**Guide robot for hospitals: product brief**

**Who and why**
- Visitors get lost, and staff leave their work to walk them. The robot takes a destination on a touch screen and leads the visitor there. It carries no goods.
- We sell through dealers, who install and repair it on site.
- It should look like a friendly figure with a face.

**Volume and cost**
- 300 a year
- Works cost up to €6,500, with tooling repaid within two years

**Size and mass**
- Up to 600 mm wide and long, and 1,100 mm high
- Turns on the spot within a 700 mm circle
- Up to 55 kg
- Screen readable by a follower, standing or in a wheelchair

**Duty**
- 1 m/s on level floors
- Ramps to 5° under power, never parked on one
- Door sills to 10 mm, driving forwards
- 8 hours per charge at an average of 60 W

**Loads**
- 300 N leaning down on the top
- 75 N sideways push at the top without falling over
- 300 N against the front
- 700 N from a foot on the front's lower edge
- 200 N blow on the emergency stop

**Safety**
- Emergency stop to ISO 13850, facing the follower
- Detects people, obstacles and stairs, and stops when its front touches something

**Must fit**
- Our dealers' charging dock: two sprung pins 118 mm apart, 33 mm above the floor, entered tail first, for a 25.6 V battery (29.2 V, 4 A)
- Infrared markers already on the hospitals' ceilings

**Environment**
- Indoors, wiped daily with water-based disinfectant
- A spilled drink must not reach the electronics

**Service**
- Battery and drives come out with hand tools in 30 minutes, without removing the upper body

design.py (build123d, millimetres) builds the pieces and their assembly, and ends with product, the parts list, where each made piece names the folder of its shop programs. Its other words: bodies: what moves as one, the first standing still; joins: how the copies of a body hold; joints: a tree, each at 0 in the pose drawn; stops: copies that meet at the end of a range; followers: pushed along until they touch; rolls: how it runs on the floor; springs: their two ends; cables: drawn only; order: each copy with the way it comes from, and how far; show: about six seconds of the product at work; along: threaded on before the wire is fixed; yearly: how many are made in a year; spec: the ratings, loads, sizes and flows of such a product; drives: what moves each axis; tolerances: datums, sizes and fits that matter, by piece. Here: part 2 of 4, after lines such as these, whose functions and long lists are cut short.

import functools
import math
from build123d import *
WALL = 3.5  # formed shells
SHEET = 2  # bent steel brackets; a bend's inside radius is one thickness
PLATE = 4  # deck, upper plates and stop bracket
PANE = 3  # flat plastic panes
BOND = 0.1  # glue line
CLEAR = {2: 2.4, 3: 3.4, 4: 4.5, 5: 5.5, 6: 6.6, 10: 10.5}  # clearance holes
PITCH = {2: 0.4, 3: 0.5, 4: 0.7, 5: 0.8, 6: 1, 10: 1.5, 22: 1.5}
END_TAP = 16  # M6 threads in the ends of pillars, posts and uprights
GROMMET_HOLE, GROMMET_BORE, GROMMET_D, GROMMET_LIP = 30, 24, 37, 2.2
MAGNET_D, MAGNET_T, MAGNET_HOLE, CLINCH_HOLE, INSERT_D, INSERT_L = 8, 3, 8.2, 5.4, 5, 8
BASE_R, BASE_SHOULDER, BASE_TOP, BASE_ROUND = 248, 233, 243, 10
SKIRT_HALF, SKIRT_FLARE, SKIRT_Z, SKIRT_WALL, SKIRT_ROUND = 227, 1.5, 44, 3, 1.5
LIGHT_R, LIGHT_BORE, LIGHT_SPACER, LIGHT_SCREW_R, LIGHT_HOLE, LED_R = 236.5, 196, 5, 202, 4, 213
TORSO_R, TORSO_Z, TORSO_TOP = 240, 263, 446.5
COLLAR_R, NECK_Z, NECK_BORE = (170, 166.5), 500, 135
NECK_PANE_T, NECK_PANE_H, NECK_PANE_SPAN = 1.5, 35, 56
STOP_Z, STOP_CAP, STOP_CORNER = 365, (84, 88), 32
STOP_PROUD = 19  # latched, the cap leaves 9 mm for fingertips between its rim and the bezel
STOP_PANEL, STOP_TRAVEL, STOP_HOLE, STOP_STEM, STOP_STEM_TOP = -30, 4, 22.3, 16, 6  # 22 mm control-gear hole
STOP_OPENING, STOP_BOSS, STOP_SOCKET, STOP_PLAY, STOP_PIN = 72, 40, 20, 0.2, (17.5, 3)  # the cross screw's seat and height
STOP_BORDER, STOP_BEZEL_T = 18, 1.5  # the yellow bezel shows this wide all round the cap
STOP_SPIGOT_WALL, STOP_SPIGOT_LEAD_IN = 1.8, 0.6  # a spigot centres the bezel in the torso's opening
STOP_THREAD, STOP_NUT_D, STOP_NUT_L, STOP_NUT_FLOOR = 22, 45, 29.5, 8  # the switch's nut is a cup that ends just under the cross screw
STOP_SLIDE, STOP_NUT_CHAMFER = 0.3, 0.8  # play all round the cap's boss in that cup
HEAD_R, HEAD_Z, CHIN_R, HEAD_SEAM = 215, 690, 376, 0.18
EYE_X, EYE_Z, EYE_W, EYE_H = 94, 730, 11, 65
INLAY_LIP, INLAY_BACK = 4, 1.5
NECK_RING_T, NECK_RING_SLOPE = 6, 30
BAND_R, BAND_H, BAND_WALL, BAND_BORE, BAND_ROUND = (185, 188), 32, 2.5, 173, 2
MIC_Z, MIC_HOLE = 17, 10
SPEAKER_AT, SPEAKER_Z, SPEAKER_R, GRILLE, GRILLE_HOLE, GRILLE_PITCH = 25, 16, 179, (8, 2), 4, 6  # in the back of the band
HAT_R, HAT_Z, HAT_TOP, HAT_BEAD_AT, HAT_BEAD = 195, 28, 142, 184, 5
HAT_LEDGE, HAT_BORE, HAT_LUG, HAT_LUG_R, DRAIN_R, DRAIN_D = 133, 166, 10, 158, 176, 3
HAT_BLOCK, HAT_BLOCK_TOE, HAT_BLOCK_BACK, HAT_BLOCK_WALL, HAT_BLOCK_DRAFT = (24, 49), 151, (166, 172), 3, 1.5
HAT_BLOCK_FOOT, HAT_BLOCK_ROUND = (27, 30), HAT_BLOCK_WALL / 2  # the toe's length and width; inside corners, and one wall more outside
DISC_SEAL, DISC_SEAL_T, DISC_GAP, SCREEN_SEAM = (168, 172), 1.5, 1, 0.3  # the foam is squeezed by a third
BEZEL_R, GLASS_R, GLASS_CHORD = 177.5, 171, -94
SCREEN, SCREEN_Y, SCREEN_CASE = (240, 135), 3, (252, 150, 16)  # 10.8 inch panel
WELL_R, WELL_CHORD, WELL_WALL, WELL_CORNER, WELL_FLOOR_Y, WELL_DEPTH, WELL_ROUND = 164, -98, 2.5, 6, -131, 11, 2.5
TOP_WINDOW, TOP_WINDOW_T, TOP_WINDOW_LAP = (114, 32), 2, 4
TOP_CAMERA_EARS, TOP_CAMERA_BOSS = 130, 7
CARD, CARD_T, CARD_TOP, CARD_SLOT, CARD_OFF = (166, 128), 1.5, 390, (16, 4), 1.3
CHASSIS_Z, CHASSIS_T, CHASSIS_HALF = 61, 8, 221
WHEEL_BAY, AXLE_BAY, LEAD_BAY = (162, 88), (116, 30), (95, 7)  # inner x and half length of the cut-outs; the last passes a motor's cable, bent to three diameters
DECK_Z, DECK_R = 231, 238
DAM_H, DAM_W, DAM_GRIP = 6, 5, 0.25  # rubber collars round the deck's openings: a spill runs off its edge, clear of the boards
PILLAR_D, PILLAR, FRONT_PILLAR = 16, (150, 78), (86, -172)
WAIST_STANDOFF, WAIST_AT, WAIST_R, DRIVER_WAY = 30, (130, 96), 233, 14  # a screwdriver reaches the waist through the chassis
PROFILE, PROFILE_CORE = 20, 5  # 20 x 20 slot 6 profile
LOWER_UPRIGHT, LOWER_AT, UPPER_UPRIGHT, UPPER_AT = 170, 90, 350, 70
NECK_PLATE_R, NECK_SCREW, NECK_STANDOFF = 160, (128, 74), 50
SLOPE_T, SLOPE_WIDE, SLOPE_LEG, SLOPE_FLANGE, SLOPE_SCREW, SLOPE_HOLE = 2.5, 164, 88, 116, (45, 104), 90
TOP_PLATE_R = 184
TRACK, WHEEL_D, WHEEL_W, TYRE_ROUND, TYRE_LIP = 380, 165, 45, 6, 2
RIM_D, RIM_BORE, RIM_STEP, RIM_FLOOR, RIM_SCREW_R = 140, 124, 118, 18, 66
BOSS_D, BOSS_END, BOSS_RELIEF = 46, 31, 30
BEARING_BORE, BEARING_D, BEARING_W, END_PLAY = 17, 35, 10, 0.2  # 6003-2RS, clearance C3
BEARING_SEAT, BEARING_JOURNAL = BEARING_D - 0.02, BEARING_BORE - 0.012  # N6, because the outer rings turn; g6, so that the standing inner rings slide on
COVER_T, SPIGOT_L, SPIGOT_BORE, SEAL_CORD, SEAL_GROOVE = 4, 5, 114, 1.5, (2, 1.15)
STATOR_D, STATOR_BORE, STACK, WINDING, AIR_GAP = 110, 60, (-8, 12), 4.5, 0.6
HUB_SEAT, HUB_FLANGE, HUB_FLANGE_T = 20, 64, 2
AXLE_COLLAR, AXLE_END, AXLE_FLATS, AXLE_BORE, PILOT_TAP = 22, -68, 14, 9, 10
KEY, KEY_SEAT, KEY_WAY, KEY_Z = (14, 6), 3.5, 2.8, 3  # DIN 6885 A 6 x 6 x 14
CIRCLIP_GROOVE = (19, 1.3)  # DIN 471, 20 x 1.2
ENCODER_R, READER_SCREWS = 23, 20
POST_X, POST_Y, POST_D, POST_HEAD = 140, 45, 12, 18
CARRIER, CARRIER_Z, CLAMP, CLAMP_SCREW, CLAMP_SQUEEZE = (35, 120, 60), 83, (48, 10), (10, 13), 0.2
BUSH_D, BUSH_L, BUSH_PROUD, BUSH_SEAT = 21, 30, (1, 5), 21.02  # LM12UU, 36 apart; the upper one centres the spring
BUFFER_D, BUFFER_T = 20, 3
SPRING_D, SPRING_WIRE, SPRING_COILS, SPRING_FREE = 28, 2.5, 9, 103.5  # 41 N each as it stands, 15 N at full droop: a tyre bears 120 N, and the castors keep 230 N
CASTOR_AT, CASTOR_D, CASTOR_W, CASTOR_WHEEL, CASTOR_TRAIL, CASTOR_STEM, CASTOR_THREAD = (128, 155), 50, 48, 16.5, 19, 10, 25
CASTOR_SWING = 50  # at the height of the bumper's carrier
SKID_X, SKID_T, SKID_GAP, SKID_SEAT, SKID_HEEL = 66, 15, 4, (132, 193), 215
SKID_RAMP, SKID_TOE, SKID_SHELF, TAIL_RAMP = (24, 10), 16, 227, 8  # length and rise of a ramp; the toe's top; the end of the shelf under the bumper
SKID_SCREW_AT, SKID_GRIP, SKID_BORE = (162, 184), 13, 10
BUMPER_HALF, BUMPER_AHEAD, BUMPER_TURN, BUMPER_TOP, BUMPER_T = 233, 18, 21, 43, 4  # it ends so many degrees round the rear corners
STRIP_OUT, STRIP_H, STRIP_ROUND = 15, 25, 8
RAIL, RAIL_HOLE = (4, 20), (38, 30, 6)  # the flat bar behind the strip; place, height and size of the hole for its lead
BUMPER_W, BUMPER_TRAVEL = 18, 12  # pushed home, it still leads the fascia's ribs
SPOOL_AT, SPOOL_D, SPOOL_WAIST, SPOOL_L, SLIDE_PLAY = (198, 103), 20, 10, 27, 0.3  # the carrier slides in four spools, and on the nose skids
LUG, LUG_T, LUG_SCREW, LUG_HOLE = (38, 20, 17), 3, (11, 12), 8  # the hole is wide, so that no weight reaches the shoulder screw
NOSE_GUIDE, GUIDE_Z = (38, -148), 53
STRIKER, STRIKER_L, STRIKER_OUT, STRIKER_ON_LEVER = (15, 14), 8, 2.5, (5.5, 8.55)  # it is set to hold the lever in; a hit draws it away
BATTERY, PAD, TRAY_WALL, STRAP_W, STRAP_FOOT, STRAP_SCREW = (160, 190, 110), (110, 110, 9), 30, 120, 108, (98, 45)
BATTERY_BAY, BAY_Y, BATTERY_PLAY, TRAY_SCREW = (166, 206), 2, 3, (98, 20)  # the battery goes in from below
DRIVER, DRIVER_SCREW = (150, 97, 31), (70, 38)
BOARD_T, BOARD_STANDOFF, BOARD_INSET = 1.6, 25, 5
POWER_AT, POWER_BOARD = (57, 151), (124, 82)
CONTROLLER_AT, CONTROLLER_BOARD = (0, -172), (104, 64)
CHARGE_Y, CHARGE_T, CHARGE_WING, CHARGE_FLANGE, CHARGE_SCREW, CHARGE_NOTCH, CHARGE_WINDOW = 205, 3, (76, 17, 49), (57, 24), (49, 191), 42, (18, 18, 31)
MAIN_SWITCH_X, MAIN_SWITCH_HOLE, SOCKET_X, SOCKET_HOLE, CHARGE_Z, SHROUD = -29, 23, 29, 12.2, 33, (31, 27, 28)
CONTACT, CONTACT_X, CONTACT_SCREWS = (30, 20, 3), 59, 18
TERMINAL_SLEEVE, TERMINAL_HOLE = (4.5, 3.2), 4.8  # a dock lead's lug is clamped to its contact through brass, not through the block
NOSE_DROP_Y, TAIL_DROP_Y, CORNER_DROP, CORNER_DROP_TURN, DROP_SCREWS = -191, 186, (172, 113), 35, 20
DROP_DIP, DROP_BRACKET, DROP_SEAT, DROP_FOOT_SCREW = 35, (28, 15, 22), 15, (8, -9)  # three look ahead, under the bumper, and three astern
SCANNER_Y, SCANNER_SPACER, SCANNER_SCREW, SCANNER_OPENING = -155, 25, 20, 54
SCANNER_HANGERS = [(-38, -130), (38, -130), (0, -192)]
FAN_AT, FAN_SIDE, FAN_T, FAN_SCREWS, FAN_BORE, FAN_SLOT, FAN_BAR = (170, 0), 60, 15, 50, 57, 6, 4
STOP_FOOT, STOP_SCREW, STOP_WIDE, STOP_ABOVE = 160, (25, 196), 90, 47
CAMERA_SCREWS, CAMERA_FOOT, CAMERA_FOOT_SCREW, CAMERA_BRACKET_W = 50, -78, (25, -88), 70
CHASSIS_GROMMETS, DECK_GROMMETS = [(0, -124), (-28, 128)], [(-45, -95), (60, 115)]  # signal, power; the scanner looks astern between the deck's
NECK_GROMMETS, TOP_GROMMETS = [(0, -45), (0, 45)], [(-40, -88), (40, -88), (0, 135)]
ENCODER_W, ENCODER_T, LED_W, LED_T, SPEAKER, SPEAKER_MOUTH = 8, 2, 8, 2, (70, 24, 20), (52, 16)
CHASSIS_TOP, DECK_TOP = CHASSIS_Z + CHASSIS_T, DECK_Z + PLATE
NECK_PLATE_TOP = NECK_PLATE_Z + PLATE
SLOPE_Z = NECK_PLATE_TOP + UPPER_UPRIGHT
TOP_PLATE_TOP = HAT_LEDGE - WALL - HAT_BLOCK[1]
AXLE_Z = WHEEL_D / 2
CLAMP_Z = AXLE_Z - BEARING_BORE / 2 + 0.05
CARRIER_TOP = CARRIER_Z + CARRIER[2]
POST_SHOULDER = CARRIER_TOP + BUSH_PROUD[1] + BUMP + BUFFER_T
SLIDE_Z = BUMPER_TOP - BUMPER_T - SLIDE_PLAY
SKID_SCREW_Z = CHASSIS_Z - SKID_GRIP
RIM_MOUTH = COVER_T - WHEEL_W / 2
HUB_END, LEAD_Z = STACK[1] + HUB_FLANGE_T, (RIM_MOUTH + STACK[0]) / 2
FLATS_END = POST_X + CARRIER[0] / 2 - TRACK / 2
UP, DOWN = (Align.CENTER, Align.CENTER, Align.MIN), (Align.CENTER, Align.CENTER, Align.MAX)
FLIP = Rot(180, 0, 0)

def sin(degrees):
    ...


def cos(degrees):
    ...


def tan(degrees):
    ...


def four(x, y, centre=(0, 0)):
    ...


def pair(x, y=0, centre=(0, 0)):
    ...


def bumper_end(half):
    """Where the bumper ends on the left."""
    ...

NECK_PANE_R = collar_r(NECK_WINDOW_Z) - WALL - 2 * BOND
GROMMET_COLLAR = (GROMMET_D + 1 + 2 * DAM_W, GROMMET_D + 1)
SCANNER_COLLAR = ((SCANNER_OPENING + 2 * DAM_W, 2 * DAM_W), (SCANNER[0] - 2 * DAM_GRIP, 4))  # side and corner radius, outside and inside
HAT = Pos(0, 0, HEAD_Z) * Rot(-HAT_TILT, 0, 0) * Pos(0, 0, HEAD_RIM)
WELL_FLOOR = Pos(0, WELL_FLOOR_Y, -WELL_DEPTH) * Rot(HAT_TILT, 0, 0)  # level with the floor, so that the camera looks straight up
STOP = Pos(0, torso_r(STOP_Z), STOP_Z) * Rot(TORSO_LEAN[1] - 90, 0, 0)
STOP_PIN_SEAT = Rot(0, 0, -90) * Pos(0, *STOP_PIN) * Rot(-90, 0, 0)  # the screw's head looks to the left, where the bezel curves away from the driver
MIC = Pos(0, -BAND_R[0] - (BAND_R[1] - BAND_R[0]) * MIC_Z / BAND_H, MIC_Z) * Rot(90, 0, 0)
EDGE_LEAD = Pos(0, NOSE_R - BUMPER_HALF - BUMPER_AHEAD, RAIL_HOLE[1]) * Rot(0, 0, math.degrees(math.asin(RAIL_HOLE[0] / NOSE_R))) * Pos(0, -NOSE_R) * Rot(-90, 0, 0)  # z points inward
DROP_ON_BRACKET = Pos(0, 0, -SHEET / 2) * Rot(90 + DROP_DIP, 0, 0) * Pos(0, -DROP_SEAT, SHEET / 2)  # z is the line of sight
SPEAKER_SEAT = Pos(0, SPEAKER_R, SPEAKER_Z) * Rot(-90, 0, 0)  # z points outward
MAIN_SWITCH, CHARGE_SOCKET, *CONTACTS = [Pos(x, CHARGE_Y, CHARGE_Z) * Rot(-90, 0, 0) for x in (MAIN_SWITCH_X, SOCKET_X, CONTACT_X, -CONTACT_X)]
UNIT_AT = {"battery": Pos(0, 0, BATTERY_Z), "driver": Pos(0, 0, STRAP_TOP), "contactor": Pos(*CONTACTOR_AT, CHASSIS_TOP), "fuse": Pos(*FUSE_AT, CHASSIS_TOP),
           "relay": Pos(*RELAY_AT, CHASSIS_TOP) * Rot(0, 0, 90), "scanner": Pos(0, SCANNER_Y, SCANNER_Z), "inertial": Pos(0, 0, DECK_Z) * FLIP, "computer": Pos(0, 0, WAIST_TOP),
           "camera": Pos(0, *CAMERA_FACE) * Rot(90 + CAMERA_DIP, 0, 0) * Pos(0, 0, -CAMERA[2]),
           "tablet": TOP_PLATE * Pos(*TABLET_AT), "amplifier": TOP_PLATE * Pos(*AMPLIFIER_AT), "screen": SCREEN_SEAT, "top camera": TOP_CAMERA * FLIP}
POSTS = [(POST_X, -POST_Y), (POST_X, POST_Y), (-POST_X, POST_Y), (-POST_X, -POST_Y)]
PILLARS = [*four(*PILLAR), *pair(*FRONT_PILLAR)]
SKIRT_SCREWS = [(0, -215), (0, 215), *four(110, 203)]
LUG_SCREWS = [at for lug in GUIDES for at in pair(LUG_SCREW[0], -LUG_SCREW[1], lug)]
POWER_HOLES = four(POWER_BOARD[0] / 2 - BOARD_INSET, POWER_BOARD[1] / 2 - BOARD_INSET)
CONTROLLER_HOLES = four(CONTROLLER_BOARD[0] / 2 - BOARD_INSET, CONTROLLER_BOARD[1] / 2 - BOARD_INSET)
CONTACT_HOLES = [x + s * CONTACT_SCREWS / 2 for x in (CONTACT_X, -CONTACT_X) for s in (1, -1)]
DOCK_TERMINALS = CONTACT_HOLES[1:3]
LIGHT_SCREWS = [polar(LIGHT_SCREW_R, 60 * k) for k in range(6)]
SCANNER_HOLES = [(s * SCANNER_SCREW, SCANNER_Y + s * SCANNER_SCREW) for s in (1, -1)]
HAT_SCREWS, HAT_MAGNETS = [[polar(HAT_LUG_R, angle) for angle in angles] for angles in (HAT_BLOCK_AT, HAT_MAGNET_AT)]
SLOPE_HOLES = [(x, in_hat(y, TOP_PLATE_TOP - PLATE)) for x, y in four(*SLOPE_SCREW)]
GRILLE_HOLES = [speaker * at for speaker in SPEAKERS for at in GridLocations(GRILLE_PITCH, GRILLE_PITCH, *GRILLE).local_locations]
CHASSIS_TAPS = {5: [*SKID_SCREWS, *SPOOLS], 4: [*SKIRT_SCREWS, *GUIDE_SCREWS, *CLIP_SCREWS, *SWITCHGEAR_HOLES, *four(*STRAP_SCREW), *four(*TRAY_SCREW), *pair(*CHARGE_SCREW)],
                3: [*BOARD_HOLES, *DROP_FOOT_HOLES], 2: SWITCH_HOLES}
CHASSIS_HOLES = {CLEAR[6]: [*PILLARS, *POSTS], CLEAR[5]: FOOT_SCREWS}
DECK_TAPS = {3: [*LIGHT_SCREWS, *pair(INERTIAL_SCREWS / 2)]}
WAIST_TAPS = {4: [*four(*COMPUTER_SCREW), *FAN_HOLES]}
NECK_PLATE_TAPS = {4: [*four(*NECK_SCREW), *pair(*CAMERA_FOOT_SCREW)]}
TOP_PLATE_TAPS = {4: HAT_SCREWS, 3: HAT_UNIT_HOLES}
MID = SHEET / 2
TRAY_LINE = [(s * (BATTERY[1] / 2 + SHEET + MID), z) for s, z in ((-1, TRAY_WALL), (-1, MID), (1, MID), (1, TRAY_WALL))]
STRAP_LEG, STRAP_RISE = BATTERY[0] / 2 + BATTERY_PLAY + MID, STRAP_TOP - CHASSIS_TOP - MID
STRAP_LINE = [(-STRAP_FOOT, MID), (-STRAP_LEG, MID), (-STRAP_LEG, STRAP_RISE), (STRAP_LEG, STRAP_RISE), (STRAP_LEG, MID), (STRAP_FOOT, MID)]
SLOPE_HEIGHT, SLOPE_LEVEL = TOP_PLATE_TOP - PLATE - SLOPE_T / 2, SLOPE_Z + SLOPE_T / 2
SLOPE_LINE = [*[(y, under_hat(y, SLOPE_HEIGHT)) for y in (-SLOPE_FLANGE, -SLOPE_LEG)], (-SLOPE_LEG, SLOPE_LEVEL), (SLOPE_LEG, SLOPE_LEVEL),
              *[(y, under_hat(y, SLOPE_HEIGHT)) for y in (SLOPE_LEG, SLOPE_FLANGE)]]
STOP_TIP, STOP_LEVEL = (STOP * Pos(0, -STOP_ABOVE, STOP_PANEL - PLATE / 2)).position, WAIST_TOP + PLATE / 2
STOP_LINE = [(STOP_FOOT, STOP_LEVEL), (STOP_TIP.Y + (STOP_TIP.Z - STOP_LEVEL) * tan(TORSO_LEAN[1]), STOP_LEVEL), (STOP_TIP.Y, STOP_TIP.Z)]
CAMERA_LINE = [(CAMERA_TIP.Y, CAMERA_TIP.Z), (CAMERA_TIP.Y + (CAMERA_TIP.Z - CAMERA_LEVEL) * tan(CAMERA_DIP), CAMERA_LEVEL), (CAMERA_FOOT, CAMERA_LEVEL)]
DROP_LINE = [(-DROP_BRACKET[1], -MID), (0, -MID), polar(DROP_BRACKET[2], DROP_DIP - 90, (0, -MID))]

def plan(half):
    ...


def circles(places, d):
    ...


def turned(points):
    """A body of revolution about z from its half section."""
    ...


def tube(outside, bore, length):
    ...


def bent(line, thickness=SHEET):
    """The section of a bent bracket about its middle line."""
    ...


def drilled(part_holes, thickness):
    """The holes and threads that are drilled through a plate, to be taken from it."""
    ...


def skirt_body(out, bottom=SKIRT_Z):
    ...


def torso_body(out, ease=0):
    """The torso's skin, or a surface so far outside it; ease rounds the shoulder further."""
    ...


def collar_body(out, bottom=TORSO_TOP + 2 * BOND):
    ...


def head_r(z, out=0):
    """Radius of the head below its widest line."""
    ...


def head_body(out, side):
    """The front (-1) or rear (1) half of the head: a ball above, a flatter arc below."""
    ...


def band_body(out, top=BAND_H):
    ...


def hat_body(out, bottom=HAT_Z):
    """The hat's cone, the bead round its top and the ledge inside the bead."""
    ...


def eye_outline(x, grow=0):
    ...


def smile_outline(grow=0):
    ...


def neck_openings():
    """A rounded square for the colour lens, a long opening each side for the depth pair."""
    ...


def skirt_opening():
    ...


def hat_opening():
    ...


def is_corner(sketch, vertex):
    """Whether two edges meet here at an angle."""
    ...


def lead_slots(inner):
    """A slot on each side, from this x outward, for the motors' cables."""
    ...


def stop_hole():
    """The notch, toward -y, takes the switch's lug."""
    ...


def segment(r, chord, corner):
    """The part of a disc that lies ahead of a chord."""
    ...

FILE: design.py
def make_skirt():
    with BuildPart() as skirt:
        add(skirt_body(0))
        add(skirt_body(-SKIRT_WALL, SKIRT_Z - 1), mode=Mode.SUBTRACT)
        extrude(skirt_opening(), amount=BASE_TOP, mode=Mode.SUBTRACT)
        extrude(circles(SKIRT_SCREWS, CLEAR[5]), amount=BASE_TOP, mode=Mode.SUBTRACT)
    return skirt.part


def make_light_ring():
    with BuildPart() as ring:
        with BuildSketch():
            Circle(LIGHT_R)
            Circle(LIGHT_BORE, mode=Mode.SUBTRACT)
            add(circles(LIGHT_SCREWS, LIGHT_HOLE), mode=Mode.SUBTRACT)  # wide, so that the acrylic can grow
        extrude(amount=PANE)
    return ring.part


# ---------------------------------------------------------------- torso, head and hat

def make_torso():
    with BuildPart() as torso:
        add(torso_body(0))
        split(bisect_by=Plane.XY.offset(TORSO_Z))
        add(torso_body(-WALL), mode=Mode.SUBTRACT)
        Cylinder(NECK_BORE, NECK_Z, align=UP, mode=Mode.SUBTRACT)
        extrude(circles(four(*NECK_SCREW), CLEAR[4]), amount=NECK_Z, mode=Mode.SUBTRACT)
        with Locations(STOP):
            Cylinder(STOP_OPENING / 2, 40, mode=Mode.SUBTRACT)
    return torso.part


def make_stop_bezel():
    """The emergency stop's yellow background. The torso's cone clocks it; its spigot ends flush inside the wall, so that the plunger passes when the computer shelf comes out."""
    r = STOP_OPENING / 2 - STOP_PLAY
    with BuildPart() as spigot:
        Cylinder(r, 2 * STOP_PROUD)
        add(STOP.inverse() * torso_body(-WALL), mode=Mode.SUBTRACT)
        chamfer([e for e in spigot.edges() if e.bounding_box().max.Z < 0], STOP_SPIGOT_LEAD_IN)
    with BuildPart() as bezel:
        with BuildSketch():
            RectangleRounded(*[side + 2 * STOP_BORDER for side in STOP_CAP], STOP_CORNER + STOP_BORDER)
        extrude(amount=STOP_PROUD, both=True)
        add(STOP.inverse() * torso_body(2 * BOND), mode=Mode.SUBTRACT)
        add(spigot.part)
        add(STOP.inverse() * torso_body(2 * BOND + STOP_BEZEL_T), mode=Mode.INTERSECT)
        Hole(r - STOP_SPIGOT_WALL)
    return bezel.part


def make_stop_cap():
    """The palm button on the robot's back. It overlaps the torso's opening, and fingertips get behind its rim to pull it free; a cross screw pins it to the plunger."""
    mouth, seat = STOP_STEM_TOP - STOP_SOCKET, STOP_PIN[0]
    with BuildPart() as boss:
        with Locations((0, 0, mouth)):
            Cylinder(STOP_BOSS / 2, STOP_PROUD - WALL / 2 - mouth, align=UP)
    with BuildPart() as cap:
        with BuildSketch(Plane.XY.offset(mouth)):
            RectangleRounded(*STOP_CAP, STOP_CORNER)
        extrude(amount=2 * STOP_SOCKET)
        add(STOP.inverse() * torso_body(STOP_PROUD), mode=Mode.INTERSECT)
        fillet([e for e in cap.edges() if e.bounding_box().min.Z > mouth + 1 and math.hypot((e @ 0.5).X, (e @ 0.5).Y) > STOP_CAP[0] / 2 - 1], 2)
        add(STOP.inverse() * torso_body(STOP_PROUD - WALL), mode=Mode.SUBTRACT)
        add(boss.part)
        r = STOP_STEM / 2 + STOP_PLAY
        add(turned([(0, mouth), (r + 0.8, mouth), (r, mouth + 0.8), (r, STOP_STEM_TOP), (0, STOP_STEM_TOP)]), mode=Mode.SUBTRACT)
        with Locations(STOP_PIN_SEAT):
            Cylinder(1.15, seat, align=DOWN, mode=Mode.SUBTRACT)
            Cylinder(3, STOP_BOSS / 2 - seat + 1, align=UP, mode=Mode.SUBTRACT)
    return cap.part


def stop_nut_bore():
    """Half section of the cup's bore, from its mouth to its floor."""
    r = STOP_BOSS / 2 + STOP_SLIDE
    return [(r + STOP_NUT_CHAMFER, STOP_NUT_L), (r, STOP_NUT_L - STOP_NUT_CHAMFER), (r, STOP_NUT_FLOOR + STOP_NUT_CHAMFER), (r - STOP_NUT_CHAMFER, STOP_NUT_FLOOR)]


def make_stop_button_nut():
    """A knurled cup that clamps the switch to its bracket. The cap's boss slides in its mouth, so a blow on the cap's rim can't cock the plunger."""
    with BuildPart() as cup:
        Cylinder(STOP_NUT_D / 2, STOP_NUT_L, align=UP)
        chamfer(cup.edges().filter_by(GeomType.CIRCLE), STOP_NUT_CHAMFER)
        add(turned([*stop_nut_bore(), (0, STOP_NUT_FLOOR), (0, STOP_NUT_L)]), mode=Mode.SUBTRACT)
        Hole(STOP_THREAD / 2)
    return cup.part


def make_collar():
    with BuildPart() as collar:
        add(collar_body(0))
        add(collar_body(-WALL, TORSO_TOP), mode=Mode.SUBTRACT)
        Cylinder(NECK_BORE, HEAD_Z, align=UP, mode=Mode.SUBTRACT)
        extrude(circles(four(*NECK_SCREW), CLEAR[4]), amount=HEAD_Z, mode=Mode.SUBTRACT)
        extrude(Plane.XZ * neck_openings(), amount=BASE_R, dir=(0, -1, 0), mode=Mode.SUBTRACT)
    return collar.part


def make_neck_window():
    with BuildPart() as pane:
        with BuildSketch(Plane.XZ):
            with Locations((NECK_PANE_R - NECK_PANE_T / 2, 0)):
                Rectangle(NECK_PANE_T, NECK_PANE_H)
        revolve(axis=Axis.Z, revolution_arc=NECK_PANE_SPAN)
    return pane.part


def head_half(side):
    with BuildPart() as half:
        add(head_body(0, side))
        add(head_body(-WALL, side), mode=Mode.SUBTRACT)
        split(bisect_by=Plane.XY.offset(NECK_Z))
        split(bisect_by=Plane(HAT), keep=Keep.BOTTOM)
        split(bisect_by=Plane((0, side * HEAD_SEAM / 2, 0), z_dir=(0, side, 0)))
    return half.part


def make_face_shell():
    with BuildPart() as face:
        add(head_half(-1))
        for opening in (eye_outline(EYE_X), eye_outline(-EYE_X), smile_outline()):
            extrude(Plane.XZ * opening, amount=BASE_R, dir=(0, -1, 0), mode=Mode.SUBTRACT)
    return face.part


def make_back_shell():
    return head_half(1)


def inlay(shape):
    """A black inlay that fills an opening of the face from behind, flush outside, with a lip for the glue."""
    with BuildPart() as lip:
        extrude(Plane.XZ.offset(100) * shape(INLAY_LIP), amount=BASE_R, dir=(0, -1, 0))
        add(head_body(-WALL - BOND, -1), mode=Mode.INTERSECT)
    with BuildPart() as piece:
        extrude(Plane.XZ.offset(100) * shape(-2 * BOND), amount=BASE_R, dir=(0, -1, 0))
        add(head_body(0, -1), mode=Mode.INTERSECT)
        add(lip.part)
        add(head_body(-WALL - BOND - INLAY_BACK, -1), mode=Mode.SUBTRACT)
    return piece.part


def make_left_eye():
    return inlay(functools.partial(eye_outline, EYE_X))


def make_right_eye():
    with BuildPart() as eye:
        add(make_left_eye())
        mirror(about=Plane.YZ, mode=Mode.REPLACE)
    return eye.part


def make_smile():
    return inlay(smile_outline)


def make_neck_ring():
    r = head_r(NECK_Z, -WALL) - BOND
    with BuildPart() as ring:
        Cone(r, r + NECK_RING_T * tan(NECK_RING_SLOPE), NECK_RING_T, align=UP)
        Cylinder(NECK_BORE, NECK_RING_T, align=UP, mode=Mode.SUBTRACT)
        extrude(circles(four(*NECK_SCREW), CLEAR[4]), amount=NECK_RING_T, mode=Mode.SUBTRACT)
    return ring.part


def make_band():
    with BuildPart() as band:
        add(band_body(0))
        add(band_body(-BAND_WALL, BAND_H + 1), mode=Mode.SUBTRACT)
        Cylinder(BAND_BORE, BAND_H, mode=Mode.SUBTRACT)
        with Locations(MIC):
            Cylinder(MIC_HOLE / 2, 4 * BAND_WALL, mode=Mode.SUBTRACT)
        with Locations(*GRILLE_HOLES):
            Cylinder(GRILLE_HOLE / 2, 4 * BAND_WALL, align=UP, mode=Mode.SUBTRACT)
    return band.part


def make_speaker_baffle():
    """It leads a speaker's sound to the grille: flat behind, and curved to the band in front."""
    with BuildPart() as baffle:
        with BuildSketch():
            RectangleRounded(*SPEAKER[:2], 3)
            RectangleRounded(*SPEAKER_MOUTH, 2, mode=Mode.SUBTRACT)
        extrude(amount=4 * BAND_WALL)
        add(SPEAKER_SEAT.inverse() * band_body(-BAND_WALL - BOND), mode=Mode.INTERSECT)
    return baffle.part


def make_hat():
    with BuildPart() as hat:
        add(hat_body(0))
        add(hat_body(-WALL, HAT_Z - 1), mode=Mode.SUBTRACT)
        extrude(hat_opening(), amount=HAT_TOP, mode=Mode.SUBTRACT)
        extrude(circles(HAT_MAGNETS, MAGNET_HOLE), amount=HAT_TOP, mode=Mode.SUBTRACT)
        with Locations((0, DRAIN_R, HAT_LEDGE)):
            Cylinder(DRAIN_D / 2, 3 * WALL, mode=Mode.SUBTRACT)  # the gutter's low point drains down the wall, and out under the hem
    return hat.part


def make_hat_block():
    """A hollow post with a toe. It is bonded to the hat's wall and ledge, and stands on the top plate; x points outward from the hat's axis."""
    (wide, high), (low_back, high_back), wall = HAT_BLOCK, HAT_BLOCK_BACK, HAT_BLOCK_WALL

    def post(thinner):
        top = high - BOND - thinner
        with BuildPart() as body:
            with BuildSketch(Plane.XZ):
                Polygon((HAT_R, 0), (HAT_R, top), (high_back + thinner, top), (low_back + thinner, 0), align=None)
            extrude(amount=wide, both=True)
            with BuildSketch():
                with Locations((HAT_LUG_R, 0)):
                    Rectangle(2 * high, wide - 2 * thinner)
            extrude(amount=high, taper=HAT_BLOCK_DRAFT, mode=Mode.INTERSECT)
            add(Pos(-thinner, 0, -TOP_PLATE_TOP) * Rot(0, 0, 180) * hat_body(-WALL - BOND), mode=Mode.INTERSECT)
            fillet(body.edges() - body.faces().sort_by(Axis.Z)[0].edges(), HAT_BLOCK_ROUND + wall - thinner)
        return body.part

    with BuildPart() as block:
        with BuildSketch() as toe:
            with Locations((HAT_BLOCK_TOE, 0)):
                Rectangle(*HAT_BLOCK_FOOT, align=(Align.MIN, Align.CENTER))
            fillet(toe.vertices().group_by(Axis.X)[0], wall)
        extrude(amount=wall, taper=HAT_BLOCK_DRAFT)
        add(post(0))
        seat = block.faces().filter_by(Plane.XY).sort_by(Axis.Z)[1]
        fillet([edge for edge in seat.edges() if edge.center().X > low_back and abs(edge.center().Y) < wide / 2], HAT_BLOCK_ROUND)  # the post's root
        add(post(wall), mode=Mode.SUBTRACT)
        with Locations((HAT_LUG_R, 0)):
            Cylinder(CLEAR[5] / 2, wall, align=UP, mode=Mode.SUBTRACT)
    return block.part


def make_disc_seal():
    return tube(2 * DISC_SEAL[1], 2 * DISC_SEAL[0], DISC_SEAL_T)


def make_top_bezel():
    with BuildPart() as bezel:
        with BuildSketch():
            Circle(BEZEL_R)
            with Locations((0, SCREEN_Y)):
                RectangleRounded(SCREEN_CASE[0] + 3, SCREEN_CASE[1] + 3, 4, mode=Mode.SUBTRACT)
            add(segment(WELL_R + 0.5, WELL_CHORD + 0.5, WELL_CORNER), mode=Mode.SUBTRACT)
            add(circles(HAT_MAGNETS, MAGNET_HOLE), mode=Mode.SUBTRACT)
        extrude(amount=PANE)
    return bezel.part


def make_top_glass():
    with BuildPart() as glass:
        with BuildSketch() as face:
            Circle(GLASS_R)
            split(bisect_by=Plane.XZ.offset(-GLASS_CHORD), keep=Keep.BOTTOM)
            fillet(face.vertices().group_by(Axis.Y)[0], 3)
            with Locations((0, SCREEN_Y)):
                RectangleRounded(SCREEN[0] + 2 * SCREEN_SEAM, SCREEN[1] + 2 * SCREEN_SEAM, 1 + SCREEN_SEAM, mode=Mode.SUBTRACT)
        extrude(amount=PANE)
    return glass.part


def make_camera_well():
    """The hollow ahead of the screen; its floor is level."""
    floor = Plane(WELL_FLOOR)
    with BuildPart() as hollow:
        extrude(segment(WELL_R - WELL_WALL, WELL_CHORD - WELL_WALL, WELL_CORNER - WELL_WALL), amount=40, both=True)
        split(bisect_by=floor)
        fillet(hollow.faces().filter_by(floor)[0].edges(), WELL_ROUND)
    with BuildPart() as well:
        extrude(segment(WELL_R, WELL_CHORD, WELL_CORNER), amount=40, dir=(0, 0, -1))
        split(bisect_by=floor.offset(-WELL_WALL))
        extrude(segment(GLASS_R, GLASS_CHORD - 0.5, 3), amount=PANE, dir=(0, 0, 1))
        add(hollow.part, mode=Mode.SUBTRACT)
        fillet(well.faces().filter_by(Plane.XY).sort_by(Axis.Z)[-1].inner_wires()[0].edges(), WELL_ROUND)
        with BuildSketch(floor):
            RectangleRounded(TOP_WINDOW[0] - 2 * TOP_WINDOW_LAP, TOP_WINDOW[1] - 2 * TOP_WINDOW_LAP, 6)
        extrude(amount=-WELL_WALL, mode=Mode.SUBTRACT)
        with Locations(*[WELL_FLOOR * Pos(x, 0, -WELL_WALL - TOP_CAMERA_BOSS) for x, _ in pair(TOP_CAMERA_EARS / 2)]):
            Cylinder(4, TOP_CAMERA_BOSS, align=UP)
            Cylinder(1.15, TOP_CAMERA_BOSS + 1, align=UP, mode=Mode.SUBTRACT)
    return well.part


def make_top_window():
    with BuildPart() as window:
        with BuildSketch():
            RectangleRounded(*TOP_WINDOW, 10)
        extrude(amount=TOP_WINDOW_T)
    return window.part


def make_staff_card():
    with BuildPart() as card:
        with BuildSketch():
            RectangleRounded(*CARD, 3, align=(Align.CENTER, Align.MAX))
            with Locations((0, -6)):
                SlotOverall(*CARD_SLOT, mode=Mode.SUBTRACT)
        extrude(amount=CARD_T)
    return card.part


# ---------------------------------------------------------------- chassis and frame

def chassis_blank():
    with BuildSketch() as blank:
        add(plan(CHASSIS_HALF))
        for x, half in (WHEEL_BAY, AXLE_BAY, LEAD_BAY):
            with Locations(*pair(x + 60)):
                Rectangle(120, 2 * half, mode=Mode.SUBTRACT)
        fillet([v for v in blank.vertices() if is_corner(blank.sketch, v)], 4)
        with Locations((0, BAY_Y)):
            RectangleRounded(*BATTERY_BAY, 3, mode=Mode.SUBTRACT)
        add(circles(four(*WAIST_AT), DRIVER_WAY), mode=Mode.SUBTRACT)
        add(circles(four(*CASTOR_AT), CLEAR[10]), mode=Mode.SUBTRACT)
        add(circles(CHASSIS_GROMMETS, GROMMET_HOLE), mode=Mode.SUBTRACT)
    return blank.sketch


def deck_blank():
    with BuildSketch() as blank:
        Circle(DECK_R)
        with Locations((0, SCANNER_Y)):
            RectangleRounded(SCANNER_OPENING, SCANNER_OPENING, 5, mode=Mode.SUBTRACT)
        add(circles([*PILLARS, *POSTS, *four(*WAIST_AT)], CLEAR[6]), mode=Mode.SUBTRACT)
        add(circles(SCANNER_HANGERS, CLEAR[4]), mode=Mode.SUBTRACT)
        add(circles(DECK_GROMMETS, GROMMET_HOLE), mode=Mode.SUBTRACT)
    return blank.sketch


def waist_plate_blank():
    with BuildSketch() as blank:
        Circle(WAIST_R)
        add(circles([(0, SCANNER_Y)], SCANNER_OPENING), mode=Mode.SUBTRACT)
        for x in [k * (FAN_SLOT + FAN_BAR) for k in range(-2, 3)]:
            with Locations((FAN_AT[0] + x, FAN_AT[1])):
                SlotOverall(round(math.sqrt(FAN_BORE**2 - 4 * x**2)) - 2, FAN_SLOT, rotation=90, mode=Mode.SUBTRACT)  # the fan's guard
        add(circles([*four(*WAIST_AT), *four(LOWER_AT, LOWER_AT)], CLEAR[6]), mode=Mode.SUBTRACT)
        add(circles(pair(*STOP_SCREW), CLEAR[4]), mode=Mode.SUBTRACT)
        add(circles(DECK_GROMMETS, GROMMET_HOLE), mode=Mode.SUBTRACT)
    return blank.sketch


def neck_plate_blank():
    with BuildSketch() as blank:
        Circle(NECK_PLATE_R)
        with Locations(*pair(105)):
            SlotOverall(90, 36, rotation=90, mode=Mode.SUBTRACT)  # the fan's air goes up to the hat
        add(circles([*four(LOWER_AT, LOWER_AT), *four(UPPER_AT, UPPER_AT)], CLEAR[6]), mode=Mode.SUBTRACT)
        add(circles(NECK_GROMMETS, GROMMET_HOLE), mode=Mode.SUBTRACT)
    return blank.sketch


def top_plate_blank():
    with BuildSketch() as blank:
        Circle(TOP_PLATE_R)
        add(circles(SLOPE_HOLES, CLEAR[4]), mode=Mode.SUBTRACT)
        add(circles(TOP_GROMMETS, GROMMET_HOLE), mode=Mode.SUBTRACT)
    return blank.sketch


def scanner_plate_blank():
    with BuildSketch() as blank:
        with Locations((0, SCANNER_Y - 5)):
            RectangleRounded(94, 78, 9)
        add(circles(SCANNER_HOLES, CLEAR[3]), mode=Mode.SUBTRACT)
    return blank.sketch


def plate(blank, thickness, holes):
    with BuildPart() as piece:
        extrude(blank, amount=thickness, dir=(0, 0, 1))
        add(drilled(holes, thickness), mode=Mode.SUBTRACT)
    return piece.part


def make_chassis():
    return plate(chassis_blank(), CHASSIS_T, CHASSIS_TAPS | CHASSIS_HOLES)


def make_deck():
    return plate(deck_blank(), PLATE, DECK_TAPS)


def make_scanner_collar():
    """It is bonded on the deck, and hugs the scanner's base."""
    (outer, outer_r), (inner, inner_r) = SCANNER_COLLAR
    with BuildPart() as collar:
        with BuildSketch():
            RectangleRounded(outer, outer, outer_r)
            RectangleRounded(inner, inner, inner_r, mode=Mode.SUBTRACT)
        extrude(amount=DAM_H)
    return collar.part


def make_grommet_collar():
    return tube(*GROMMET_COLLAR, DAM_H)


def make_waist_plate():
    return plate(waist_plate_blank(), PLATE, WAIST_TAPS)


def make_neck_plate():
    return plate(neck_plate_blank(), PLATE, NECK_PLATE_TAPS)


def make_top_plate():
    return plate(top_plate_blank(), PLATE, TOP_PLATE_TAPS)


def make_scanner_plate():
    return plate(scanner_plate_blank(), PLATE, {4: SCANNER_HANGERS})


def end_threads(length):
    """An M6 thread in each end of a bar, with the tap drill's hole beyond it."""
    drill, deep = (6 - PITCH[6]) / 2, END_TAP + 4
    half = [(3, 0), (3, END_TAP), (drill, END_TAP), (drill, deep), (0, deep + drill / tan(59))]
    return [turned([(0, 0), *half]), turned([(0, length), *[(r, length - z) for r, z in half]])]


def make_pillar():
    with BuildPart() as pillar:
        Cylinder(PILLAR_D / 2, DECK_Z - CHASSIS_TOP, align=UP)
        chamfer(pillar.edges().filter_by(GeomType.CIRCLE), 0.5)
        add(end_threads(DECK_Z - CHASSIS_TOP), mode=Mode.SUBTRACT)
    return pillar.part


def profile_points():
    """The outline of the 20 x 20 profile, a T-slot in each side."""
    h = PROFILE / 2
    side = [(h - 1, h), (3, h), (3, 8.2), (5.5, 8.2), (5.5, 7.2), (2.8, 4.5)]
    side += [(-x, y) for x, y in side[::-1]]
    return [(x * cos(turn) - y * sin(turn), x * sin(turn) + y * cos(turn)) for turn in range(0, 360, 90) for x, y in side]


def upright(length):
    with BuildPart() as post:
        with BuildSketch():
            Polygon(*profile_points(), align=None)
            Circle(PROFILE_CORE / 2, mode=Mode.SUBTRACT)
        extrude(amount=length)
        with Locations((0, 0, 0), (0, 0, length - END_TAP)):
            Cylinder(3, END_TAP, align=UP, mode=Mode.SUBTRACT)
    return post.part


def make_lower_upright():
    return upright(LOWER_UPRIGHT)


def make_upper_upright():
    return upright(UPPER_UPRIGHT)

def make_slope_bracket():
    with BuildPart() as bracket:
        extrude(Plane.YZ * bent(SLOPE_LINE, SLOPE_T), amount=SLOPE_WIDE / 2, both=True)
        with BuildSketch(Plane.XY.offset(SLOPE_Z)):
            add(circles(four(UPPER_AT, UPPER_AT), CLEAR[6]))
            Circle(SLOPE_HOLE / 2)
        extrude(amount=SLOPE_T, mode=Mode.SUBTRACT)
        with Locations(*[HAT * Pos(x, y, SLOPE_HEIGHT) for x, y in SLOPE_HOLES]):
            Cylinder(CLINCH_HOLE / 2, 2 * SLOPE_T, mode=Mode.SUBTRACT)
    return bracket.part


def make_stop_bracket():
    with BuildPart() as bracket:
        extrude(Plane.YZ * bent(STOP_LINE, PLATE), amount=STOP_WIDE / 2, both=True)
        extrude(STOP * Pos(0, 0, STOP_PANEL - PLATE / 2) * stop_hole(), amount=PLATE, both=True, mode=Mode.SUBTRACT)
        with Locations(*[(x, y, STOP_LEVEL) for x, y in pair(*STOP_SCREW)]):
            Cylinder(2, 2 * PLATE, mode=Mode.SUBTRACT)
    return bracket.part


def make_camera_bracket():
    with BuildPart() as bracket:
        extrude(Plane.YZ * bent(CAMERA_LINE), amount=CAMERA_BRACKET_W / 2, both=True)
        with Locations(*[UNIT_AT["camera"] * Pos(x, 0, -MID) for x, _ in pair(CAMERA_SCREWS / 2)]):
            Cylinder(CLEAR[3] / 2, 2 * SHEET, mode=Mode.SUBTRACT)
        with Locations(*[(x, y, NECK_PLATE_TOP + MID) for x, y in pair(*CAMERA_FOOT_SCREW)]):
            Cylinder(CLEAR[4] / 2, 2 * SHEET, mode=Mode.SUBTRACT)
    return bracket.part


def make_drop_bracket():
    with BuildPart() as bracket:
        extrude(Plane.YZ * bent(DROP_LINE), amount=DROP_BRACKET[0] / 2, both=True)
        with Locations(*[(x, y, -MID) for x, y in pair(*DROP_FOOT_SCREW)]):
            Cylinder(CLEAR[3] / 2, 2 * SHEET, mode=Mode.SUBTRACT)
        with Locations(*[DROP_ON_BRACKET * Pos(x, 0, -MID) for x, _ in pair(DROP_SCREWS / 2)]):
            Cylinder(1.5, 2 * SHEET, mode=Mode.SUBTRACT)
    return bracket.part


def make_battery_tray():
    with BuildPart() as tray:
        extrude(Plane.YZ * bent(TRAY_LINE), amount=BATTERY[0] / 2, both=True)
        with BuildSketch():
            RectangleRounded(2 * STRAP_FOOT, STRAP_W, 5)
        extrude(amount=SHEET)
        extrude(circles(four(*TRAY_SCREW), CLEAR[4]), amount=SHEET, mode=Mode.SUBTRACT)
        extrude(lead_slots(LEAD_BAY[0]), amount=SHEET, mode=Mode.SUBTRACT)
    return tray.part


def make_battery_strap():
    with BuildPart() as strap:
        extrude(Plane.XZ * bent(STRAP_LINE), amount=STRAP_W / 2, both=True)
        extrude(circles(four(*STRAP_SCREW), CLEAR[5]), amount=SHEET, mode=Mode.SUBTRACT)
        extrude(lead_slots(LEAD_BAY[0]), amount=SHEET, mode=Mode.SUBTRACT)
        with Locations(*[(x, y, STRAP_RISE) for x, y in four(*DRIVER_SCREW)]):
            Cylinder(CLINCH_HOLE / 2, 2 * SHEET, mode=Mode.SUBTRACT)
    return strap.part


def make_battery_pad():
    with BuildPart() as pad:
        with BuildSketch():
            RectangleRounded(PAD[0], PAD[1], 5)
        extrude(amount=PAD[2])
    return pad.part


def make_charging_block():
    """The insulating panel under the tail: main switch, charge socket and both dock contacts. Two tubes shroud the live tabs."""
    (wing, low, high), (half, deep) = CHARGE_WING, CHARGE_FLANGE
    face = Plane.XZ.offset(-CHARGE_Y)
    with BuildPart() as block:
        with BuildSketch(face):
            with Locations((0, (low + high) / 2)):
                RectangleRounded(2 * wing, high - low, 5)
            with Locations((0, (high + CHASSIS_Z) / 2)):
                Rectangle(2 * half, CHASSIS_Z - high)
        extrude(amount=CHARGE_T)
        with Locations((0, CHARGE_Y - deep / 2, CHASSIS_Z)):
            Box(2 * half, deep, CHARGE_T, align=DOWN)
        with Locations((0, CHARGE_Y - CHARGE_T, CHASSIS_Z)):
            Box(CHARGE_NOTCH, deep, CHARGE_T, align=(Align.CENTER, Align.MAX, Align.MAX), mode=Mode.SUBTRACT)  # room for the tail's drop sensor
        with Locations(*[place * Pos(0, 0, -CHARGE_T) * FLIP for place in (MAIN_SWITCH, CHARGE_SOCKET)]):
            add(tube(*SHROUD))
        with BuildSketch(*[Plane.YZ.offset(x) for x in (-half, half - CHARGE_T)]):
            Polygon((CHARGE_Y, low), (CHARGE_Y, CHASSIS_Z), (CHARGE_Y - deep, CHASSIS_Z), (CHARGE_Y - deep, CHASSIS_Z - CHARGE_T), (CHARGE_Y - CHARGE_T, low), align=None)
        extrude(amount=CHARGE_T)
        with BuildSketch(face.offset(SHEET)):
            add(circles([(MAIN_SWITCH_X, CHARGE_Z)], SHROUD[1]))  # thinned for the switch's snap wings
        extrude(amount=CHARGE_T - SHEET, mode=Mode.SUBTRACT)
        with BuildSketch(face):
            add(circles([(MAIN_SWITCH_X, CHARGE_Z)], MAIN_SWITCH_HOLE))
            add(circles([(SOCKET_X, CHARGE_Z)], SOCKET_HOLE))
            add(circles([(x, CHARGE_Z) for x in CONTACT_HOLES], CLEAR[3]))
            add(circles([(x, CHARGE_Z) for x in DOCK_TERMINALS], TERMINAL_HOLE))
            with Locations((0, CHARGE_WINDOW[2])):
                RectangleRounded(*CHARGE_WINDOW[:2], 3)  # the drop sensor looks through it
        extrude(amount=CHARGE_T, mode=Mode.SUBTRACT)
        extrude(circles(pair(*CHARGE_SCREW), CLEAR[4]), amount=CHASSIS_TOP, mode=Mode.SUBTRACT)
    return block.part


def charging_contact_blank():
    with BuildSketch() as blank:
        RectangleRounded(CONTACT[0], CONTACT[1], 3)
    return blank.sketch


def make_charging_contact():
    return plate(charging_contact_blank(), CONTACT[2], {3: pair(CONTACT_SCREWS / 2)})


def bare_board(size, holes):
    with BuildPart() as board:
        with BuildSketch():
            RectangleRounded(*size, 3)
            add(circles(holes, 3.2), mode=Mode.SUBTRACT)
        extrude(amount=BOARD_T)
    return board.part


def make_power_board():
    return bare_board(POWER_BOARD, POWER_HOLES)


def make_controller_board():
    return bare_board(CONTROLLER_BOARD, CONTROLLER_HOLES)


# ---------------------------------------------------------------- hub motor and suspension

def make_tyre():
    with BuildPart() as tyre:
        Cylinder(WHEEL_D / 2, WHEEL_W)
        fillet(tyre.edges().filter_by(GeomType.CIRCLE), TYRE_ROUND)
        Cylinder(RIM_D / 2 + BOND / 2, WHEEL_W, mode=Mode.SUBTRACT)
        with Locations(*[side * Pos(0, 0, -RIM_MOUTH - BOND / 2) for side in (Rot(0, 0, 0), FLIP)]):
            Cylinder(RIM_D / 2 + TYRE_LIP + 2 * BOND, WHEEL_W, align=UP, mode=Mode.SUBTRACT)  # the rim's lip and the cover hold it between them
    return tyre.part


def rim_outside():
    """From the boss over the tyre's lip and seat to the mouth."""
    r, lip, boss, face = RIM_D / 2, RIM_D / 2 + TYRE_LIP, BOSS_D / 2, WHEEL_W / 2
    return [(boss - 1, BOSS_END), (boss, BOSS_END - 1), (boss, face + 1), (boss + 1, face), (lip - 1, face), (lip, face - 1), (lip, -RIM_MOUTH), (r, -RIM_MOUTH),
            (r, RIM_MOUTH + 0.5), (r - 0.5, RIM_MOUTH)]


def rim_inside():
    """From the mouth inward: the magnet ring's seat, the winding's room, the bearing's seat and the open boss behind it."""
    r, seat, step, back = RIM_BORE / 2, BEARING_SEAT / 2, STACK[1] + 1, RIM_FLOOR + BEARING_W
    return [(r + 0.5, RIM_MOUTH), (r, RIM_MOUTH + 1), (r, step), (RIM_STEP / 2, step), (RIM_STEP / 2, RIM_FLOOR), (seat + 0.5, RIM_FLOOR), (seat, RIM_FLOOR + 0.5),
            (seat, back), (BOSS_RELIEF / 2, back), (BOSS_RELIEF / 2, BOSS_END)]


def blind_thread(d, depth):
    """A tapped hole that goes up from z = 0."""
    drill, deep = (d - PITCH[d]) / 2, depth + 3
    return turned([(0, 0), (d / 2, 0), (d / 2, depth), (drill, depth), (drill, deep), (0, deep + drill / tan(59))])


def make_rim():
    with BuildPart() as rim:
        add(turned([*rim_outside(), *rim_inside()]))
        with Locations((0, 0, RIM_MOUTH)):
            with PolarLocations(RIM_SCREW_R, 6):
                add(blind_thread(4, 10), mode=Mode.SUBTRACT)
    return rim.part


def cover_outside():
    """From the boss to the spigot's end."""
    r, boss, face, spigot = RIM_D / 2 + TYRE_LIP, BOSS_D / 2, -WHEEL_W / 2, RIM_BORE / 2 - 0.02
    return [(boss - 1, -BOSS_END), (boss, 1 - BOSS_END), (boss, face - 1), (boss + 1, face), (r - 0.5, face), (r, face + 0.5), (r, RIM_MOUTH), (spigot, RIM_MOUTH),
            (spigot, RIM_MOUTH + SPIGOT_L - 0.5), (spigot - 0.5, RIM_MOUTH + SPIGOT_L)]


def cover_inside():
    seat, back = BEARING_SEAT / 2, RIM_MOUTH - BEARING_W - END_PLAY
    return [(SPIGOT_BORE / 2, RIM_MOUTH + SPIGOT_L), (SPIGOT_BORE / 2, RIM_MOUTH), (seat + 0.5, RIM_MOUTH), (seat, RIM_MOUTH - 0.5), (seat, back), (BOSS_RELIEF / 2, back), (BOSS_RELIEF / 2, -BOSS_END)]


def make_motor_cover():
    with BuildPart() as cover:
        add(turned([*cover_outside(), *cover_inside()]))
        with Locations((0, 0, RIM_MOUTH + (SPIGOT_L - SEAL_GROOVE[0]) / 2)):
            add(tube(RIM_BORE + 1, RIM_BORE - 2 * SEAL_GROOVE[1], SEAL_GROOVE[0]), mode=Mode.SUBTRACT)
        with PolarLocations(RIM_SCREW_R, 6):
            Cylinder(CLEAR[4] / 2, WHEEL_W, mode=Mode.SUBTRACT)
    return cover.part


def axle_outside():
    """From the clamped end: shank, bearing seat, collar, hub seat, bearing seat."""
    shank, seat, hub, collar, end = BEARING_BORE / 2 - 0.05, BEARING_JOURNAL / 2, HUB_SEAT / 2 - 0.015, AXLE_COLLAR / 2, RIM_FLOOR + BEARING_W
    return [(shank - 0.5, AXLE_END), (shank, AXLE_END + 0.5), (shank, RIM_MOUTH - BEARING_W - 1.5), (seat, RIM_MOUTH - BEARING_W - 0.5), (seat, RIM_MOUTH), (collar, RIM_MOUTH),
            (collar, STACK[0]), (hub, STACK[0]), (hub, RIM_FLOOR - 0.4), (hub - 0.4, RIM_FLOOR), (seat, RIM_FLOOR), (seat, end - 0.5), (seat - 0.5, end)]


def make_axle():
    with BuildPart() as axle:
        add(turned([(0, AXLE_END), *axle_outside(), (0, RIM_FLOOR + BEARING_W)]))
        add(turned([(0, AXLE_END), (AXLE_BORE / 2, AXLE_END), (AXLE_BORE / 2, STACK[0]), (0, STACK[0] + AXLE_BORE / 2 / tan(70))]), mode=Mode.SUBTRACT)
        with Locations(Pos(0, 0, RIM_FLOOR + BEARING_W) * FLIP):
            add(blind_thread(6, PILOT_TAP), mode=Mode.SUBTRACT)  # for a pilot bar, which guides the magnets over the stator
        with Locations((0, 0, HUB_END)):
            add(tube(AXLE_COLLAR, CIRCLIP_GROOVE[0], CIRCLIP_GROOVE[1]), mode=Mode.SUBTRACT)
        with Locations(*[(0, s * (AXLE_FLATS / 2 + 5), FLATS_END) for s in (1, -1)]):
            Box(AXLE_COLLAR, 10, -AXLE_END, align=DOWN, mode=Mode.SUBTRACT)
        with BuildSketch(Plane((0, HUB_SEAT / 2 - KEY_SEAT, KEY_Z), (0, 0, 1), (0, 1, 0))):
            SlotOverall(*KEY)
        extrude(amount=KEY[1], mode=Mode.SUBTRACT)
        with BuildSketch(Plane((0, 0, LEAD_Z), (0, 0, 1), (0, 1, 0))):
            Circle(AXLE_BORE / 2)  # the leads come out here
        extrude(amount=AXLE_COLLAR, mode=Mode.SUBTRACT)
    return axle.part


def hub_outside():
    r = STATOR_BORE / 2 - 0.025
    return [(r - 0.5, STACK[0]), (r, STACK[0] + 0.5), (r, STACK[1]), (HUB_FLANGE / 2, STACK[1]), (HUB_FLANGE / 2, HUB_END)]


def make_stator_hub():
    bore = HUB_SEAT / 2
    with BuildPart() as hub:
        add(turned([(bore, STACK[0] + 0.4), (bore + 0.4, STACK[0]), *hub_outside(), (bore, HUB_END)]))
        Box(KEY[1], bore + KEY_WAY, WHEEL_W, align=(Align.CENTER, Align.MIN, Align.CENTER), mode=Mode.SUBTRACT)
        with Locations(*[(x, y, STACK[0]) for x, y in pair(READER_SCREWS / 2, -ENCODER_R)]):
            add(blind_thread(2, 5), mode=Mode.SUBTRACT)
    return hub.part


def make_wheel_carrier():
    """It slides on two posts; the axle's flats lie in the slot under it."""
    wide, long, high = CARRIER
    foot = CLAMP_Z + CLAMP_SQUEEZE
    with BuildPart() as carrier:
        with Locations((0, 0, CARRIER_Z)):
            Box(wide, long, high, align=UP)
            Box(wide, CLAMP[0], CARRIER_Z - foot, align=DOWN)
        with Locations((0, 0, 2 * AXLE_Z - CLAMP_Z)):
            Box(wide, AXLE_FLATS + 0.06, BEARING_BORE, align=DOWN, mode=Mode.SUBTRACT)
        for y in (POST_Y, -POST_Y):
            with Locations((0, y, 0)):
                r = BUSH_SEAT / 2
                add(turned([(0, CARRIER_Z), (r + 0.5, CARRIER_Z), (r, CARRIER_Z + 0.5), (r, CARRIER_TOP - 0.5), (r + 0.5, CARRIER_TOP), (0, CARRIER_TOP)]), mode=Mode.SUBTRACT)
        with Locations(*[(x, y, foot) for x, y in four(*CLAMP_SCREW)]):
            add(blind_thread(5, 12), mode=Mode.SUBTRACT)
    return carrier.part


def axle_clamp_blank():
    with BuildSketch() as blank:
        RectangleRounded(CARRIER[0], CLAMP[0], 3)
    return blank.sketch


def make_axle_clamp():
    return plate(axle_clamp_blank(), CLAMP[1], {CLEAR[5]: four(*CLAMP_SCREW)})


def post_outside():
    """The shank is ground to h6 for the ball bushes."""
    r, head, shoulder, length = POST_D / 2 - 0.005, POST_HEAD / 2, POST_SHOULDER - CHASSIS_TOP, DECK_Z - CHASSIS_TOP
    return [(r - 0.5, 0), (r, 1), (r, shoulder), (head, shoulder), (head, length - 1), (head - 1, length)]


def make_guide_post():
    with BuildPart() as post:
        add(turned([(0, 0), *post_outside(), (0, DECK_Z - CHASSIS_TOP)]))
        add(end_threads(DECK_Z - CHASSIS_TOP), mode=Mode.SUBTRACT)
    return post.part


def make_buffer():
    return tube(BUFFER_D, POST_D, BUFFER_T)


def make_suspension_spring():
    return tube(SPRING_D, SPRING_D - 2 * SPRING_WIRE, DECK_Z - CARRIER_TOP)


def skid_blank(*outer):
    """Seen from the side, x outward and y up: the seat, the inner ramp and the sole, then the outer end."""
    (inner, end), (run, rise) = SKID_SEAT, SKID_RAMP
    with BuildSketch() as blank:
        Polygon((end, CHASSIS_Z), (inner, CHASSIS_Z), (inner, SKID_GAP + rise), (inner + run, SKID_GAP), (SKID_HEEL, SKID_GAP), *outer, align=None)
        fillet(blank.vertices().group_by(Axis.Y)[0], 10)
        fillet(blank.vertices().filter_by_position(Axis.X, end - 1, end + 1).sort_by(Axis.Y)[0], 3)
    return blank.sketch


def nose_skid_blank():
    """Its toe runs on under the bumper, whose carrier lies on its shelf."""
    tip = SKID_HEEL + SKID_RAMP[0]
    return skid_blank((tip, SKID_GAP + SKID_RAMP[1]), (tip, SKID_TOE), (SKID_SHELF, SKID_TOE), (SKID_SHELF, SLIDE_Z), (SKID_SEAT[1], SLIDE_Z))


def tail_skid_blank():
    """Its toe runs on under the charging block."""
    tip = SKID_HEEL + TAIL_RAMP
    return skid_blank((tip, SKID_GAP + SKID_RAMP[1]), (tip, SKID_TOE), (SKID_SEAT[1], SKID_TOE))


def skid(blank):
    with BuildPart() as piece:
        extrude(blank, amount=SKID_T, dir=(0, 0, 1))
        with Locations(*[Pos(x, SKID_SCREW_Z, SKID_T / 2) * Rot(90, 0, 0) for x in SKID_SCREW_AT]):
            Cylinder(SKID_BORE / 2, SKID_SCREW_Z, align=UP, mode=Mode.SUBTRACT)
            Cylinder(CLEAR[5] / 2, SKID_GRIP, align=DOWN, mode=Mode.SUBTRACT)
    return piece.part


def make_nose_skid():
    return skid(nose_skid_blank())


def make_tail_skid():
    return skid(tail_skid_blank())


# ---------------------------------------------------------------- bumper

def bumper_band(inner, outer):
    """What lies between two plans, round the nose from end to end of the bumper."""
    near, far = bumper_end(inner - 1), bumper_end(outer + 1)
    with BuildSketch() as band:
        with Locations((0, -BUMPER_AHEAD)):
            add(plan(outer))
            add(plan(inner), mode=Mode.SUBTRACT)
        Polygon(near, far, (far[0], BASE_R), (-far[0], BASE_R), (-far[0], far[1]), (-near[0], near[1]), align=None, mode=Mode.SUBTRACT)
    return band.sketch


def bumper_carrier_blank():
    end, track = bumper_end(BUMPER_HALF)[1], SPOOL_AT[0] + SPOOL_WAIST / 2 + SLIDE_PLAY
    with BuildSketch() as inside:
        with Locations((0, -BUMPER_TRAVEL)):
            add(plan(BUMPER_HALF - BUMPER_W))
        Rectangle(2 * track, 2 * BASE_R, mode=Mode.INTERSECT)
        Rectangle(2 * track, BASE_R, align=(Align.CENTER, Align.MIN))  # the straight edges that run in the spools
        with Locations(*pair(*NOSE_GUIDE)):
            Rectangle(LUG[0], BUMPER_HALF, align=(Align.CENTER, Align.MAX), mode=Mode.SUBTRACT)  # the ears that carry the lugs
        with Locations(*pair((NOSE_GUIDE[0] + CASTOR_AT[0]) / 2, -SKID_SEAT[1] - BUMPER_TRAVEL - 4)):
            Rectangle(CASTOR_AT[0] - NOSE_GUIDE[0], BUMPER_HALF, align=(Align.CENTER, Align.MAX), mode=Mode.SUBTRACT)  # the pads that lie on the skids
        add(circles(pair(CASTOR_AT[0], -CASTOR_AT[1] - BUMPER_TRAVEL), 2 * CASTOR_SWING))
    with BuildSketch() as blank:
        with Locations((0, -BUMPER_AHEAD)):
            add(plan(BUMPER_HALF))
        add(inside.sketch, mode=Mode.SUBTRACT)
        split(bisect_by=Plane.XZ.offset(-end))
        with Locations((0, -BUMPER_TRAVEL / 2)):
            Rectangle(TRACK + WHEEL_W + 6, WHEEL_D + 4 + BUMPER_TRAVEL, mode=Mode.SUBTRACT)  # clear of the tyres
        Rectangle(TRACK + 2 * BOSS_END + 3, BOSS_D + 8, mode=Mode.SUBTRACT)  # and of the bosses, when a motor is lowered
        fillet([v for v in blank.vertices() if is_corner(blank.sketch, v)], 1)
    return blank.sketch


def make_bumper_carrier():
    return plate(bumper_carrier_blank(), BUMPER_T, {4: LUG_SCREWS})


def make_bumper_rail():
    """Stitch welded under the carrier's edge, from inside and between the skids and spools; with that edge it backs the strip."""
    with BuildPart() as rail:
        extrude(bumper_band(BUMPER_HALF - RAIL[0], BUMPER_HALF), amount=-RAIL[1])
        with Locations(Pos(0, 0, BUMPER_T - BUMPER_TOP) * EDGE_LEAD):
            Cylinder(RAIL_HOLE[2] / 2, 3 * RAIL[0], mode=Mode.SUBTRACT)
    return rail.part


def make_bumper_strip():
    """A hollow safety edge, bought to length: it switches wherever it is pressed, from ahead or from the side. Its inside is left out"""
    with BuildPart() as strip:
        with BuildSketch():
            with Locations((0, -BUMPER_AHEAD)):
                add(plan(BUMPER_HALF + STRIP_OUT))
        extrude(amount=-STRIP_H)
        fillet(strip.edges().filter_by(GeomType.CIRCLE), STRIP_ROUND)
        extrude(bumper_band(BUMPER_HALF, BUMPER_HALF + 2 * STRIP_OUT), amount=-STRIP_H, mode=Mode.INTERSECT)
    return strip.part


def spool_groove():
    """Its lower and upper flank, above the spool's foot."""
    low = SLIDE_Z - CHASSIS_Z + SPOOL_L
    return low, low + BUMPER_T + 2 * SLIDE_PLAY


def make_bumper_spool():
    with BuildPart() as spool:
        Cylinder(SPOOL_D / 2, SPOOL_L, align=UP)
        chamfer(spool.edges().filter_by(GeomType.CIRCLE), 0.5)
        low, high = spool_groove()
        with Locations((0, 0, low)):
            add(tube(SPOOL_D + 1, SPOOL_WAIST, high - low), mode=Mode.SUBTRACT)
        Cylinder(CLEAR[5] / 2, SPOOL_L, align=UP, mode=Mode.SUBTRACT)
    return spool.part


def make_bumper_lug():
    wide, foot, high = LUG
    with BuildPart() as lug:
        with BuildSketch(Plane.YZ):
            Polygon((0, 0), (foot, 0), (foot, LUG_T), (LUG_T, LUG_T), (LUG_T, high), (0, high), align=None)
        extrude(amount=wide / 2, both=True)
        extrude(circles(pair(*LUG_SCREW), CLEAR[4]), amount=LUG_T, mode=Mode.SUBTRACT)
        with Locations(Pos(0, 0, GUIDE_Z - BUMPER_TOP) * Rot(90, 0, 0)):
            Cylinder(LUG_HOLE / 2, 3 * LUG_T, mode=Mode.SUBTRACT)
        with Locations(*[Pos(x, 0, STRIKER[1]) * Rot(90, 0, 0) for x, _ in pair(STRIKER[0])]):
            Cylinder(1.5, 3 * LUG_T, mode=Mode.SUBTRACT)
    return lug.part
